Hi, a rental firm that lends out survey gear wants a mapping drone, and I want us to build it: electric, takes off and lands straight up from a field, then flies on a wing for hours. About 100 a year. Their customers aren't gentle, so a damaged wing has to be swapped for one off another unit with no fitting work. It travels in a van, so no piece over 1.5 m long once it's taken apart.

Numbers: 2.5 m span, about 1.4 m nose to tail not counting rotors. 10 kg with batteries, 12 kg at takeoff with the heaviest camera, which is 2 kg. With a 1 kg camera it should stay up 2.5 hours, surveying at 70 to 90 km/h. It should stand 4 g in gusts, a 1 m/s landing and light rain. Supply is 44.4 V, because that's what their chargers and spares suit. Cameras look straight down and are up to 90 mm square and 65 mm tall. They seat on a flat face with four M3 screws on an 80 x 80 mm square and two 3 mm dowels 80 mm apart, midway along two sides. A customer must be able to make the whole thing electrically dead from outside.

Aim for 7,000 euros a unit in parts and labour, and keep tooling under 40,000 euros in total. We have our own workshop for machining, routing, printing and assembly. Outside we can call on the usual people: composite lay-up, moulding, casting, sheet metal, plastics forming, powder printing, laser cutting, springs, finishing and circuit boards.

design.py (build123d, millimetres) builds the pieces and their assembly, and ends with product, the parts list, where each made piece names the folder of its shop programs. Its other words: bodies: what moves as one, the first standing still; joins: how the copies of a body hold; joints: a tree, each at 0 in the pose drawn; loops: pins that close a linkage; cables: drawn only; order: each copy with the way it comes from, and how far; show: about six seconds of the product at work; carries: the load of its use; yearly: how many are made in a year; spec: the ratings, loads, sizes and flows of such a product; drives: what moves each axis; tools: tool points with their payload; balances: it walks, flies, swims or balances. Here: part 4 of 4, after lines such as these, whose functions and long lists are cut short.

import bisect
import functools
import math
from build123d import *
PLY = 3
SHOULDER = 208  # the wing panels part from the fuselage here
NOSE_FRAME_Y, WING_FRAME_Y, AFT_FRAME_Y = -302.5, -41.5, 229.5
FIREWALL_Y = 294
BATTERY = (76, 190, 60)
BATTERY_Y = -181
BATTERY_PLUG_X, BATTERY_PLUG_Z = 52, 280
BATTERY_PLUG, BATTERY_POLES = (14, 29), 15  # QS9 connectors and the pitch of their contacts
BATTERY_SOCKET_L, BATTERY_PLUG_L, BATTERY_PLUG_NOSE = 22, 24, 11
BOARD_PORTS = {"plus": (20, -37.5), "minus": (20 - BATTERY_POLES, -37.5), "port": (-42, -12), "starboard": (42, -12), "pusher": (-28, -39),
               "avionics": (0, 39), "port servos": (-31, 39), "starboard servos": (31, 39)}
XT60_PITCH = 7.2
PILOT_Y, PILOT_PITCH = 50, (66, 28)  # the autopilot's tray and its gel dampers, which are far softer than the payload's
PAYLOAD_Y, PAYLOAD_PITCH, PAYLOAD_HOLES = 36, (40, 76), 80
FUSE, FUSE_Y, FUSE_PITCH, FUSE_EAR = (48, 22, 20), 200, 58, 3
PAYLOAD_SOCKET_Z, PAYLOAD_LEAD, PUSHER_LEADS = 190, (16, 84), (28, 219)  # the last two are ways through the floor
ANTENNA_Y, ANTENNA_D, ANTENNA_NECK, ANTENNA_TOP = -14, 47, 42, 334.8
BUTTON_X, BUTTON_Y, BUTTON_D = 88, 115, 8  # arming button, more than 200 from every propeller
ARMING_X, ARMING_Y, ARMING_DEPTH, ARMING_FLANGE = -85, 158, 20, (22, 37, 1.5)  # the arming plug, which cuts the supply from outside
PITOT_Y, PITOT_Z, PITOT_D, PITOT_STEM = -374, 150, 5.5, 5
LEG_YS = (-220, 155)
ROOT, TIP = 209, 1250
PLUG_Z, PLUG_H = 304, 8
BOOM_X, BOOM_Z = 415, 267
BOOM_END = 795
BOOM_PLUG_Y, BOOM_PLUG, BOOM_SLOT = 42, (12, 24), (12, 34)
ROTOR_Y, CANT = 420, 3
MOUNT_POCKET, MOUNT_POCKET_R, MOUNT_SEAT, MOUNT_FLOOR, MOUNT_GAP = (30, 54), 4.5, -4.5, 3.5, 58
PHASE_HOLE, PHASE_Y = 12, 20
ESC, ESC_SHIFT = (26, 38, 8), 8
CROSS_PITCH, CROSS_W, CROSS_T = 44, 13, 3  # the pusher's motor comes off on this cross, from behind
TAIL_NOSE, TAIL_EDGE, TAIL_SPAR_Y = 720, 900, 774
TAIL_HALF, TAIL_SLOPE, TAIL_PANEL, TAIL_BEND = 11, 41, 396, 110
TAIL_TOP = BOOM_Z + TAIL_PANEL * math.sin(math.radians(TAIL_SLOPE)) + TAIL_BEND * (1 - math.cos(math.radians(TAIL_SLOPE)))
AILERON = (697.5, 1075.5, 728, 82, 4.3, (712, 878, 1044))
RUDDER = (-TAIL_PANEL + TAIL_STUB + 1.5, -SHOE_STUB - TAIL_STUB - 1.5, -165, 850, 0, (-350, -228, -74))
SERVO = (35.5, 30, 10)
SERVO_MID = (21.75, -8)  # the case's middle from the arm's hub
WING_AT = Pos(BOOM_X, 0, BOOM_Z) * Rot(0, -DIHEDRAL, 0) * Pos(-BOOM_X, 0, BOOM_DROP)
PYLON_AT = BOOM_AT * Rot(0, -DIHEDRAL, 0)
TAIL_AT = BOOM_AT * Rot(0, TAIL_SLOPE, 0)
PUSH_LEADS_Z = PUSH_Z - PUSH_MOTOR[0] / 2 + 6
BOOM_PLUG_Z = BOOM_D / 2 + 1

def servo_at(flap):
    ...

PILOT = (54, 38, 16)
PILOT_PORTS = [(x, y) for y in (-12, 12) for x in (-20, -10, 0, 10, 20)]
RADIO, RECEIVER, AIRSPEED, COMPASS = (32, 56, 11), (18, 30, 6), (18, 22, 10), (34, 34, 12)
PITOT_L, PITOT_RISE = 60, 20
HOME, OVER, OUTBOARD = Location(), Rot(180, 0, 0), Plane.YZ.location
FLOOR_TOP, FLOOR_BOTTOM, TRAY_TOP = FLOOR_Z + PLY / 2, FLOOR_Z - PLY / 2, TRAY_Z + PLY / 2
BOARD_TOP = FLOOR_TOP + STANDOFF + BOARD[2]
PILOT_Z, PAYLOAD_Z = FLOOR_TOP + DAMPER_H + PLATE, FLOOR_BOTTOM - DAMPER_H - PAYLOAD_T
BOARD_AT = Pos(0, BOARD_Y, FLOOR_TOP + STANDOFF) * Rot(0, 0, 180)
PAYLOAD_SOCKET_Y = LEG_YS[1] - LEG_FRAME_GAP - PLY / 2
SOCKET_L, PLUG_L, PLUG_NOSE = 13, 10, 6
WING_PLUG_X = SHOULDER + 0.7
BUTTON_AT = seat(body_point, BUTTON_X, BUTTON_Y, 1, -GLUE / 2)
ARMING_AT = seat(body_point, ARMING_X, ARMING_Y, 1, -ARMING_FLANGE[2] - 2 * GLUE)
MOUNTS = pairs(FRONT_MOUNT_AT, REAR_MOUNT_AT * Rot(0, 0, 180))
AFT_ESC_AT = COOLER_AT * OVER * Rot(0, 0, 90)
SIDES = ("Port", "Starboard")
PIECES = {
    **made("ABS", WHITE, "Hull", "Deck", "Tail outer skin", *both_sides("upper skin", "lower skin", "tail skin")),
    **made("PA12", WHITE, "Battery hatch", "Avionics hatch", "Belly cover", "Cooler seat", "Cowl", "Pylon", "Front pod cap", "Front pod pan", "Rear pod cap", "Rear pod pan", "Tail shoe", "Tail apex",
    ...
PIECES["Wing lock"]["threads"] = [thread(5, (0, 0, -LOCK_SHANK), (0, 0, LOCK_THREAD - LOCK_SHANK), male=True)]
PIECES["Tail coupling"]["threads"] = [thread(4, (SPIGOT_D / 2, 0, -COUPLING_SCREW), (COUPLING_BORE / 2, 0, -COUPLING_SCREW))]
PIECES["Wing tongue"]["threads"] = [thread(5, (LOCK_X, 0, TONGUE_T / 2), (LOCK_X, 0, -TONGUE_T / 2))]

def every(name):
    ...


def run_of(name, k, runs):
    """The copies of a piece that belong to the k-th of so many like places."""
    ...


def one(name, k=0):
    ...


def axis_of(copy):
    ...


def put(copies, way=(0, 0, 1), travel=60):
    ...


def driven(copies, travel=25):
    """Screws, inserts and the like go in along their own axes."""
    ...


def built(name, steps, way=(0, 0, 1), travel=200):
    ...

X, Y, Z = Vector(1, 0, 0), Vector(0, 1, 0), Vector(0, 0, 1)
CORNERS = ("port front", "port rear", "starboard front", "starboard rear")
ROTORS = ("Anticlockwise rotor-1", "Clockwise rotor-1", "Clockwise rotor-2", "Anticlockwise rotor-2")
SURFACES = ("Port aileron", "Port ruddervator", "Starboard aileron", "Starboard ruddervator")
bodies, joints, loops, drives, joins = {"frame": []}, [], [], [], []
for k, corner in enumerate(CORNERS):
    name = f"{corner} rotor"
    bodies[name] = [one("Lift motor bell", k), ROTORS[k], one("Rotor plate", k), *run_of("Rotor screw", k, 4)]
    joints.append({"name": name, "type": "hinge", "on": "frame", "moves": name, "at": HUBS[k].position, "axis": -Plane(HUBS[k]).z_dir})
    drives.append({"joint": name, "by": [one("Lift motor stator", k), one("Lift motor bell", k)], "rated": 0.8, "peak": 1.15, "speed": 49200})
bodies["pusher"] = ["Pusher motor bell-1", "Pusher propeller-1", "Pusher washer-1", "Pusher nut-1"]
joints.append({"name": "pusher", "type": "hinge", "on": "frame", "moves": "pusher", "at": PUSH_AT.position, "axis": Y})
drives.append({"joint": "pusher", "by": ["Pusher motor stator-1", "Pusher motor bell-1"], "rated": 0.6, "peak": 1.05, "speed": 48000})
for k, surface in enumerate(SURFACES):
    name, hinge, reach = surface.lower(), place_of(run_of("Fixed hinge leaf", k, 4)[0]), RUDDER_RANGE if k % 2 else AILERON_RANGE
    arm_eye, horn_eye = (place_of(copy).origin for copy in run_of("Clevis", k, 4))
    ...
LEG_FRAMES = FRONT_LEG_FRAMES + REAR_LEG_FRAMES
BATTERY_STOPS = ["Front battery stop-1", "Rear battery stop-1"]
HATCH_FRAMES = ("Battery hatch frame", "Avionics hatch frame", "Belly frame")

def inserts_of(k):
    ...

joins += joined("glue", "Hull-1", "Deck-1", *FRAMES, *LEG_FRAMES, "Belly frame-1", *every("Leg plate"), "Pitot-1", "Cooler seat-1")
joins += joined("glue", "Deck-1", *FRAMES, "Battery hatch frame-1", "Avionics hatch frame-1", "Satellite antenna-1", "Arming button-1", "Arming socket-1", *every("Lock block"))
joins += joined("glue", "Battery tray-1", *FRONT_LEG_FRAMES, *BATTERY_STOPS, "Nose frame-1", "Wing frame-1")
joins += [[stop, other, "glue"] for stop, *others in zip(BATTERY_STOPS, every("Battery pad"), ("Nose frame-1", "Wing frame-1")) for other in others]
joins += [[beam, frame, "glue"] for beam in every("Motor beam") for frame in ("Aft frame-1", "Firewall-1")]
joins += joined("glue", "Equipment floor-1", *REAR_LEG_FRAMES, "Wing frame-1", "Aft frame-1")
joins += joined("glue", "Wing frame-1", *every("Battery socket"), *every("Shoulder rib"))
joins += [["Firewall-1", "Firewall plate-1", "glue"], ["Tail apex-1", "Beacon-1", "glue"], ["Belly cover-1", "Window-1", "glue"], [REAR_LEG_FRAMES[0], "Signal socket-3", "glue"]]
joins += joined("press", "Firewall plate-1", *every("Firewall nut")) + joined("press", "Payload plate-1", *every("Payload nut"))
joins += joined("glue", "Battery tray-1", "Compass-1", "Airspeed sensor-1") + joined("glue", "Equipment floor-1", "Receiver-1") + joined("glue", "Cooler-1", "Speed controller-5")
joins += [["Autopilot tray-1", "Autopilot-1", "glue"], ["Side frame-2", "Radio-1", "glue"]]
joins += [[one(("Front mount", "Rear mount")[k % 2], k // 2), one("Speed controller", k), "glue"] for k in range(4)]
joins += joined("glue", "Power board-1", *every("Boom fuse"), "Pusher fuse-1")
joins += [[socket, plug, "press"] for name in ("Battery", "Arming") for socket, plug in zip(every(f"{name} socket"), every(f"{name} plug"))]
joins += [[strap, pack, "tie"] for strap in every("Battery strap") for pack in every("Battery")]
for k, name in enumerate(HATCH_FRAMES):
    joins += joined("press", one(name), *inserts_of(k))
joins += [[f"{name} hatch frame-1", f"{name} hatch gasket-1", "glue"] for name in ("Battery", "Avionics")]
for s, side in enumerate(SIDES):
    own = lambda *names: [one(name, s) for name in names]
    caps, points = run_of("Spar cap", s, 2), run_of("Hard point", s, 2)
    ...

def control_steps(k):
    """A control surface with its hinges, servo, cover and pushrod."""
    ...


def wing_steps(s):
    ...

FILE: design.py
def boom_steps(s):
    steps = [
        put(f"{SIDES[s]} boom tube-1"),
        *built(f"{SIDES[s].lower()} pylon", [put(one("Pylon", s)), *driven(run_of("Pylon insert", s, 2))], Y, 500),
        put(one("Boom plug", s), axis_of(one("Pylon", s)), 30),
        put(one("Front mount", s), -Y, 40),
        put(one("Rear mount", s), Y, 40),
        put(f"{SIDES[s]} tail tube-1", Y, 40),
        *driven(run_of("Boom rivet", s, 2), 15),
        put(one("Tail coupling", s), Y, 40),
        put(one("Tail socket", s), Y, 20),
    ]
    for k, end in ((2 * s, "Front"), (2 * s + 1, "Rear")):
        up = Plane(MOUNTS[k]).z_dir
        steps += [
            put([one("Lift motor base", k), *run_of("Lift motor bearing", k, 4), one("Lift motor stator", k), one("Lift motor bell", k)], -up, 40),
            put(run_of("Motor screw", k, 4), up, 30),
            put(one("Speed controller", k), up, 30),
            put(one(f"{end} pod pan", s), -up, 50),
            put(one(f"{end} pod cap", s), up, 30),
            put(run_of("Pod screw", k, 4), -up, 40),
        ]
    return built(f"{SIDES[s].lower()} boom", steps, -axis_of(one("Pylon", s)), 60) + driven([*run_of("Well seal", s, 2), *run_of("Boom screw", s, 2)], 40)


def tail_steps():
    steps = [put("Tail apex-1"), put("Beacon-1", Z, 20)]
    for s, side in enumerate(SIDES):
        out, down = axis_of(f"{side} tail skin-1"), axis_of(one("Tail spar", s))
        ribs = [put(one("Tail spar", s)), *(put(rib, down, 400) for rib in run_of("Tail rib", s, 2)[::-1])]
        steps += built(f"{side.lower()} tail panel", [
            put(f"{side} tail skin-1"),
            *built(f"{side.lower()} tail ribs", ribs, out, 30),
            put([one("Tail rear spar", s), f"{side} tail servo frame-1"], out, 30),
            put(run_of("Hinge block", 2 * s + 1, 4), out, 30),
            put(one("Tail outer skin", s), out, 30),
        ], down, 40)
        steps += [*built(f"{side.lower()} shoe", [put(one("Tail shoe", s)), put(one("Tail plug", s), -Y, 120)], down, 40), *control_steps(2 * s + 1)]
    return built("tail", steps, Y, 120) + driven(every("Tail screw"))


def hatch_steps(k):
    return built(HATCH_FRAMES[k].lower(), [put(one(HATCH_FRAMES[k])), *driven(inserts_of(k))], Z if k == 2 else -Z, 200)


screws = every("Tray screw")
order = [
    put("Hull-1"),
    *(step for s in (0, 1) for step in built(f"leg plate {s + 1}", [put(one("Leg plate", s)), put(run_of("Leg nut", s, 2))])),
    *hatch_steps(2),
    *built("frames", [
        put("Wing frame-1"),
        put(every("Side frame"), Z, 200),
        put("Battery tray-1", -Y, 260),
        put("Equipment floor-1", Y, 290),
        put("Nose frame-1", -Y, 90),
        put("Aft frame-1", Y, 20),
        put(every("Motor beam"), Y, 20),
        *built("firewall", [put("Firewall plate-1"), put(every("Firewall nut"), -Y, 20), put("Firewall-1", Y, 20)], Y, 30),
        put(BATTERY_STOPS, Z, 180),
        put(every("Battery pad"), Z, 180),
        put(every("Battery socket"), Y, 30),
        put([*every("Gel damper"), *every("Standoff"), "Fuse holder-1"], Z, 100),
        put(every("Holder screw"), Z, 100),
        put(every("Holder nut"), -Z, 100),
        put(screws[:8], -Z, 100),
        put(every("Damper"), -Z, 100),
        put(screws[8:12], Z, 100),
        *built("payload mount", [put("Payload plate-1"), put([*every("Payload nut"), *every("Catch post")]), put(every("Post screw"), -Z)], -Z, 100),
        put(every("Plate screw"), -Z, 100),
        put(every("Catch washer"), Z, 100),
        put(screws[16:], Z, 100),
        put(LEG_FRAMES, -Z, 110),
        put("Signal socket-3", -Y, 20),
    ]),
    *(step for s in (0, 1) for step in built(f"{SIDES[s].lower()} shoulder", [put(one("Shoulder rib", s)), put([one(name, s) for name in ("Lock block", "Power socket", "Signal socket")], X * (2 * s - 1), 30)], Z, 60)),
    put(["Main centre sleeve-1", "Rear centre sleeve-1"], X, 430),
    put(["Compass-1", "Airspeed sensor-1", "Radio-1", "Receiver-1"], Z, 150),
    put(["Pitot-1", "Cooler seat-1"], -Z, 40),
    *built("deck", [put("Deck-1"), *hatch_steps(0), *hatch_steps(1)]),
    *driven(["Arming button-1", "Arming socket-1"], 30),
    put(["Satellite antenna-1", "Battery hatch gasket-1", "Avionics hatch gasket-1"], Z, 30),
    put(every("Leg bow"), -Z, 40),
    put(every("Leg screw"), -Z, 20),
    *built("pusher controller", [put("Cooler-1"), put("Speed controller-5", axis_of("Speed controller-5"), 20)], axis_of("Cooler-1"), 30),
    *driven(every("Cooler screw")),
    *built("power board", [put("Power board-1"), put([*every("Boom fuse"), "Pusher fuse-1"], Z, 30)], Z, 100),
    put("Autopilot tray-1", Z, 100),
    put([*screws[12:16], *every("Damper screw")], Z, 100),
    put("Autopilot-1", Z, 100),
    *built("pusher drive", [
        put(["Pusher motor base-1", *every("Pusher motor bearing"), "Pusher motor stator-1", "Pusher motor bell-1"]),
        put("Pusher cross-1", -Y, 20),
        put(every("Pusher screw"), -Y, 20),
    ], Y, 40),
    put(every("Firewall screw"), Y, 60),
    put("Cowl-1", Y, 90),
    put(every("Cowl screw"), Y, 50),
    put(["Main joiner-1", "Rear joiner-1"], X, 720),
    *wing_steps(0),
    *wing_steps(1),
    *boom_steps(0),
    *boom_steps(1),
    *tail_steps(),
    *(step for k in range(4) for step in driven([ROTORS[k], one("Rotor plate", k), *run_of("Rotor screw", k, 4)], 20)),
    *driven(["Pusher propeller-1", "Pusher washer-1", "Pusher nut-1"], 40),
    put("Battery-1", Z, 180),
    put("Battery-2", Z, 120),
    {"put": every("Battery strap"), "in_place": "wound"},
    *({"put": [one("Battery plug", s)], "path": [[0, -84, 0], [5.8 * (2 * s - 1), 0, 0], [0, 0, 90]]} for s in (0, 1)),
    put(["Battery hatch-1", "Avionics hatch-1"], Z, 30),
    *built("belly cover", [put("Belly cover-1"), put("Window-1", Z, 20)], -Z, 30),
    *driven([*every("Hatch screw"), "Arming plug-1"]),
]


def lead(d, finish, *corners, at=HOME):
    """A cable along straight runs, with bends of more than three diameters."""
    points = [(at * Pos(*corner)).position for corner in corners]
    runs = [b - a for a, b in zip(points, points[1:])]
    through = [(points[0], runs[0])]
    for point, before, after in zip(points[1:], runs, runs[1:]):
        back = min(max(3.3 * d * math.tan(math.radians(before.get_angle(after)) / 2), 4), 0.49 * before.length if point != points[1] else 0.95 * before.length, 0.49 * after.length if point != points[-2] else 0.95 * after.length)
        through += [(point - before.normalized() * back, before), (point + after.normalized() * back, after)]
    through.append((points[-1], runs[-1]))
    return {"d": d, "finish": f"{finish} rubber", "through": [["frame", point, way.normalized()] for point, way in through]}


def cores(across, *corners, at):
    """A servo's lead: ground, supply and signal side by side."""
    return [lead(1.3, colour, *corners, at=at * Pos(across * 1.3 * k)) for colour, k in (("brown", -1), ("red", 0), ("orange", 1))]


def to_starboard(cable):
    return {**cable, "through": [[body, *(Vector(-v.X, v.Y, v.Z) for v in pair)] for body, *pair in cable["through"]]}


def from_board(port, height, dx=0, dy=0):
    x, y, _ = (BOARD_AT * Pos(*BOARD_PORTS[port])).position
    return (x + dx, y + dy, BOARD_TOP), (x + dx, y + dy, height)

def from_arming(way, drop):
    return [(ARMING_AT * Pos(0, way * BATTERY_POLES / 2, -ARMING_DEPTH - z)).position for z in (0, drop)]


def from_aft_esc(x, y, height):
    return [(AFT_ESC_AT * Rot(0, 0, -90) * Pos(-x, y, ESC[2] + z)).position for z in (0, height)]


def from_pilot(k, height, dx=0):
    x, y = PILOT_PORTS[k]
    return (x + dx, PILOT_Y + y, PILOT_Z + PILOT[2] - 2), (x + dx, PILOT_Y + y, height)


def pack_way(pack, way, pole):
    """From a pack's rear face to the upper (1) or lower (-1) contact of its plug."""
    start, loop, end = TRAY_TOP + (pack + 0.5) * BATTERY[2] - pole * POLE, PACK_LOOP_Z - pole * POLE, BATTERY_PLUG_Z + pole * POLE
    front = PACK_LOOP_Y - pole * POLE
    corners = ((PACK_LEAD_X, PACK_BACK, start), (PACK_LEAD_X, PACK_TURN_Y, start), (PACK_LOOP_X, PACK_TURN_Y, loop), (PACK_LOOP_X, front, loop),
               (BATTERY_PLUG_X, front, end), (BATTERY_PLUG_X, PLUG_BACK, end))
    return [(way * x, y, z) for x, y, z in corners]


POLES, PHASES = (("red", -1), ("black", 1)), (-3.6, 0, 3.6)
PACK_BACK, PLUG_BACK, SOCKET_BACK = BATTERY_Y + BATTERY[1] / 2, WING_FRAME_Y - PLY / 2 - BATTERY_PLUG_L, WING_FRAME_Y - PLY / 2 + BATTERY_SOCKET_L
MAIN_LEAD, POLE = 6.5, BATTERY_POLES / 2  # 8 AWG
# The packs lie with their leads aft, away from the compass, and the upper one turned over; each pair loops beside its pack, with slack to unplug
PACK_LEAD_X, PACK_TURN_Y, PACK_LOOP_X, PACK_LOOP_Y, PACK_LOOP_Z = 17, PACK_BACK + 23, 59, -120, 215
SENSOR_DROP_Y = WING_FRAME_Y - 6.5  # the leads to the nose drop behind the packs and pass under their loops, so the packs lift out free
MAIN_WAY = ((BATTERY_PLUG_X, SOCKET_BACK, BATTERY_PLUG_Z + POLE), (BATTERY_PLUG_X, -8, BATTERY_PLUG_Z + POLE), (60, 35, 268))
ROOT_IN, ROOT_OUT = SHOULDER - 0.2 - SOCKET_L, WING_PLUG_X + PLUG_L
ESC_Y, ESC_Z = ROTOR_Y - ESC_SHIFT - ESC[1] / 2, MOUNT_SEAT + MOUNT_FLOOR + ESC[2] / 2
SERVO_END = (SERVO_MID[0] + SERVO[0] / 2, SERVO_MID[1] - 10, 0)
wing_servo, tail_servo = ((servo_at(flap) * Pos(*SERVO_END)).position for flap in (AILERON, RUDDER))
one_side = [
    *(lead(4.5, colour, *from_board("port", 293, dy=k * XT60_PITCH / 2), (54 + 4 * k, 127 + 8 * k, 293), (54 + 4 * k, 31 + 4 * k, 293), (130, 31 + 4 * k, PLUG_Z), (ROOT_IN, 31 + 4 * k, PLUG_Z)) for colour, k in POLES),
    lead(3.5, "grey", *from_pilot(9, 300), (70, 49, 300), (130, 49, PLUG_Z), (ROOT_IN, 49, PLUG_Z)),
    *(lead(2, colour, *from_board("port servos", 285, 2 * k), (46 + 2 * k, 57 + 1.5 * k, 285), (80, 57 + 1.5 * k, 285), (130, 57 + 1.5 * k, PLUG_Z), (ROOT_IN, 57 + 1.5 * k, PLUG_Z)) for colour, k in POLES),
    *(lead(4.5, colour, (ROOT_OUT, 31 + 4 * k, PLUG_Z), (260, 31 + 4 * k, PLUG_Z), (370, 37 + 3 * k, 301.5), (BOOM_X - 8.3, 37 + 3 * k, 301.5)) for colour, k in POLES),
    lead(3, "grey", (ROOT_OUT, 49, PLUG_Z), (260, 49, PLUG_Z), (370, 49, 301.5), (BOOM_X - 8.3, 49, 301.5)),
    *cores(Z, (ROOT_OUT + 0.3, 57, 6), (260, 57, 6), (380, 52, 11.5), (440, 52, 11.5), (680, 42, 11.3), (wing_servo.X + 20, 42, 11.3), wing_servo + (20, 0, 0), wing_servo, at=WING_AT),
    *(lead(4.5, colour, (2.3 * k, BOOM_PLUG_Y + way * 5, BOOM_PLUG_Z), (2.3 * k, BOOM_PLUG_Y + way * 5, -3), (2.3 * k, way * 340, -3), (2.3 * k, way * 370, ESC_Z - 1), (2.3 * k, way * ESC_Y, ESC_Z - 1), at=PYLON_AT)
      for colour, k in POLES for way in (-1, 1)),
    *(lead(1.6, "white", (0, BOOM_PLUG_Y + way * 8, BOOM_PLUG_Z), (0, BOOM_PLUG_Y + way * 8, ESC_Z + 2), (0, way * ESC_Y, ESC_Z + 2), at=PYLON_AT) for way in (-1, 1)),
    *cores(X, (0, BOOM_PLUG_Y + 10.5, BOOM_PLUG_Z), (0, BOOM_PLUG_Y + 10.5, 6.8), (0, 300, 8.2), (0, ROTOR_Y + 70, 8.2), (0, ROTOR_Y + 200, 0), (0, BOOM_END - 12, 0), at=PYLON_AT),
    *(lead(3.6, "black", (x, ESC_SHIFT - ESC[1] / 2, ESC_Z + 2), (x, -PHASE_Y - 1, ESC_Z + 2), (x, -PHASE_Y - 3.4, MOUNT_SEAT - 8), at=mount) for mount in MOUNTS[:2] for x in PHASES),
    *cores(Z, (0, BOOM_END + 8, 0), (0, BOOM_END + 23, 0), (-55, BOOM_END + 23, 0), tail_servo + (35, 0, 0), tail_servo, at=TAIL_AT),
]
apex_way = [(TAIL_AT.inverse() * Pos(x, 800, TAIL_TOP - drop)).position for x, drop in ((100, 15), (62, 2))]
# Rails. 44.4 V (50.4 V full), 48 A in hover and 133 A with all drives at their peak: two 6S packs in series (220 A peak), by 8 AWG and QS9 plugs (160 A)
#   through the arming plug and a 150 A fuse, which lies under the avionics hatch, to the power board's QS9 plug and its shunt.
#   From the board, 12 AWG behind a 50 A fuse to each boom (54 A peak, XT60 and boom plugs) and on to each lift controller (27 A),
#   and 14 AWG behind a 30 A fuse to the pusher's (22 A); three phase leads to each motor.
#   7.4 V, 2 x 5 A: a converter for each side, by that wing's signal plug to its aileron's and its ruddervator's servo (2.5 A each when stalled, their encoders inside).
#   5 V, 5 A: a third converter, to the autopilot, which feeds both satellite receivers, airspeed sensor, radio, receiver, arming button, beacon and payload socket.
#   Each converter has its own 2 A fuse, so a fault on one side leaves the other side's surfaces, the autopilot and the rotors working.
# Each controller has its own throttle lead from the autopilot and brakes its motor electrically. The arming button and the remote kill stop all five;
# the arming plug goes in last, when the hatches are shut, and pulling it cuts the supply.
# The plugs on the board and at each servo, the bullet plugs in the phase leads and the sleeves where leads pass a metal edge aren't drawn
cables = [
    *(lead(MAIN_LEAD, colour, *pack_way(pack, way, k)) for pack, way in enumerate((1, -1)) for colour, k in (("red", -way), ("black", way))),
    lead(MAIN_LEAD, "blue", *((way * BATTERY_PLUG_X, y, BATTERY_PLUG_Z - POLE) for way, y in ((1, SOCKET_BACK), (1, 0), (-1, 0), (-1, SOCKET_BACK)))),
    to_starboard(lead(MAIN_LEAD, "red", *MAIN_WAY, (60, 105, 268), *((-p.X, p.Y, p.Z) for p in from_arming(-1, 30)[::-1]))),
    lead(MAIN_LEAD, "red", *from_arming(1, 20), (-52, FUSE_Y, 260), (-FUSE[0] / 2, FUSE_Y, 260)),
    lead(MAIN_LEAD, "red", (15, FUSE_Y, FLOOR_TOP + FUSE[2]), (15, FUSE_Y, 310), *from_board("plus", 310)[::-1]),
    lead(MAIN_LEAD, "black", *MAIN_WAY, (60, 155, 268), (38, 168, 310), *from_board("minus", 310)[::-1]),
    *one_side,
    *map(to_starboard, one_side),
    *(lead(3.6, colour, *from_board("pusher", 292, dx=k * XT60_PITCH / 2), *((PUSHER_LEADS[0] + k * XT60_PITCH / 2, PUSHER_LEADS[1], z) for z in (292, 215)), *from_aft_esc(12 + 3 * k, -6, 20)[::-1])
      for colour, k in POLES),
    *(lead(3.6, "black", *from_aft_esc(x - 4, 7, 25), (x, 245, 215), (x, 272, PUSH_LEADS_Z), (x, FIREWALL_Y + CROSS_T + 11, PUSH_LEADS_Z)) for x in PHASES),
    lead(2.5, "grey", *from_pilot(6, 284), *from_board("avionics", 284)[::-1]),
    lead(1.6, "white", *from_pilot(7, 290, -2.5), *((PUSHER_LEADS[0] - 7.5, y, z) for y, z in ((150, 290), (PUSHER_LEADS[1], 290), (PUSHER_LEADS[1], 215))), *from_aft_esc(4, -6, 20)[::-1]),
    lead(1.6, "grey", *from_pilot(7, 294, 2.5), (20, 92, 294), (40, BUTTON_Y - 2, 299), *((BUTTON_AT * Pos(0, 0, z)).position for z in (-23.5, -14))),
    lead(2, "grey", *from_pilot(8, 281), (*PAYLOAD_LEAD, 281), (*PAYLOAD_LEAD, 236), (20, LEG_YS[1] + 7, 218), (0, LEG_YS[1] + 7, PAYLOAD_SOCKET_Z), (0, PAYLOAD_SOCKET_Y + SOCKET_L, PAYLOAD_SOCKET_Z)),
    lead(2.5, "black", *from_pilot(2, 286), (0, ANTENNA_Y - 14, 286), (0, ANTENNA_Y - 14, ANTENNA_TOP - 13)),
    lead(2, "grey", *from_pilot(4, 282), (48, PILOT_Y - 4, 282), (48, PILOT_Y - 4, FLOOR_TOP + RECEIVER[2])),
    lead(2.5, "grey", *from_pilot(0, 288), (-29, SENSOR_DROP_Y, 288), (-60, SENSOR_DROP_Y, 195), (-60, -135, 195)),
    lead(2.5, "black", (-60, -191, 205), (-60, -240, 205), (-60, -240, 240)),  # the radio's aerial
    lead(2.5, "grey", *from_pilot(1, 284), (-22, SENSOR_DROP_Y, 284), (-45, SENSOR_DROP_Y, 200), (-45, -180, 200), (-50, -209, 200), (-50, -209, TRAY_TOP + AIRSPEED[2])),
    lead(2.5, "black", *from_pilot(3, 284), (24, SENSOR_DROP_Y, 284), (42, SENSOR_DROP_Y, 185), (42, -290, 230), (0, -347, 215), (0, -347, TRAY_TOP + COMPASS[2])),
    lead(4, "clear", (0, PITOT_Y, PITOT_Z + PITOT_RISE), (0, PITOT_Y, 200), (-44, -315, 200), (-50, -221, 200), (-50, -221, TRAY_TOP + AIRSPEED[2])),  # twin hose for pitot and static pressure
    lead(1, "red", (4.6, BOOM_PLUG_Y + 10.5, BOOM_PLUG_Z), (4.6, BOOM_PLUG_Y + 10.5, 6.8), (2.8, 300, 8), (2.8, ROTOR_Y + 70, 8), (0, ROTOR_Y + 200, 2.5), (0, BOOM_END - 12, 2.5), at=PYLON_AT),  # 5 V for the beacon
    *(lead(1, colour, (0, BOOM_END + 8, 3), (0, BOOM_END + 22, 3), (-55, BOOM_END + 22, 3), (-95, 802, 7), (-178, 802, 7), (-194, 802, 1), (-TAIL_PANEL, 800, 0), *apex_way,
           *((TAIL_AT.inverse() * Pos(0, TAIL_SPAR_Y, TAIL_TOP + z)).position for z in (-2, TAIL_HALF - 4.5)), at=TAIL_AT * Pos(0.4 * k, 0.4 * k, 0)) for colour, k in POLES),  # the beacon
]

SPIN = dict(zip((f"{corner} rotor" for corner in CORNERS), (1, -1, -1, 1)))
product = {
    "name": "Electric VTOL fixed-wing UAV, 2.5 m span",
    "yearly": 100,
    "pieces": PIECES,
    "bodies": bodies,
    "joins": joins,
    "joints": joints,
    "loops": loops,
    "drives": drives,
    "tools": [{"on": "Payload plate-1", "at": [0, PAYLOAD_Y, PAYLOAD_Z], "payload_kg": 2}],
    "balances": True,  # it flies
    "cables": cables,
    "order": order,
    "show": [
        {"move": {"port aileron": 20, "starboard aileron": -20, "port ruddervator": 25, "starboard ruddervator": 25}, "seconds": 0.7},
        {"move": {"port aileron": -20, "starboard aileron": 20, "port ruddervator": -25, "starboard ruddervator": -25}, "seconds": 1},
        {"move": {surface.lower(): 0 for surface in SURFACES}, "seconds": 0.5},
        {"move": {name: way * 1080 for name, way in SPIN.items()}, "seconds": 1.5, "steady": True},
        {"move": {**{name: way * 1800 for name, way in SPIN.items()}, "pusher": 720}, "seconds": 1.2, "steady": True},
        {"move": {"pusher": 1800, "port aileron": 10, "starboard aileron": -10, "port ruddervator": -12, "starboard ruddervator": -12}, "seconds": 1.5, "steady": True},
    ],
    "carries": [{"on": ["Payload plate-1"], "newtons": 80}, {"on": ["Battery tray-1"], "newtons": 160}],  # payload and batteries at 4 g
    "spec": {
        "loads": [*({"on": hub, "newtons": 50, "way": [0, 0, 1]} for hub in every("Lift motor base")), {"on": "Pusher motor base-1", "newtons": 45, "way": [0, -1, 0]}],  # full thrust
        "size": [2 * TIP, 1400, None],
        "grams": 10000,
        "mates": [["Payload plate-1", "holes 80"]],
        "volts": 44.4,
        "run_hours": 2.5,
    },
}
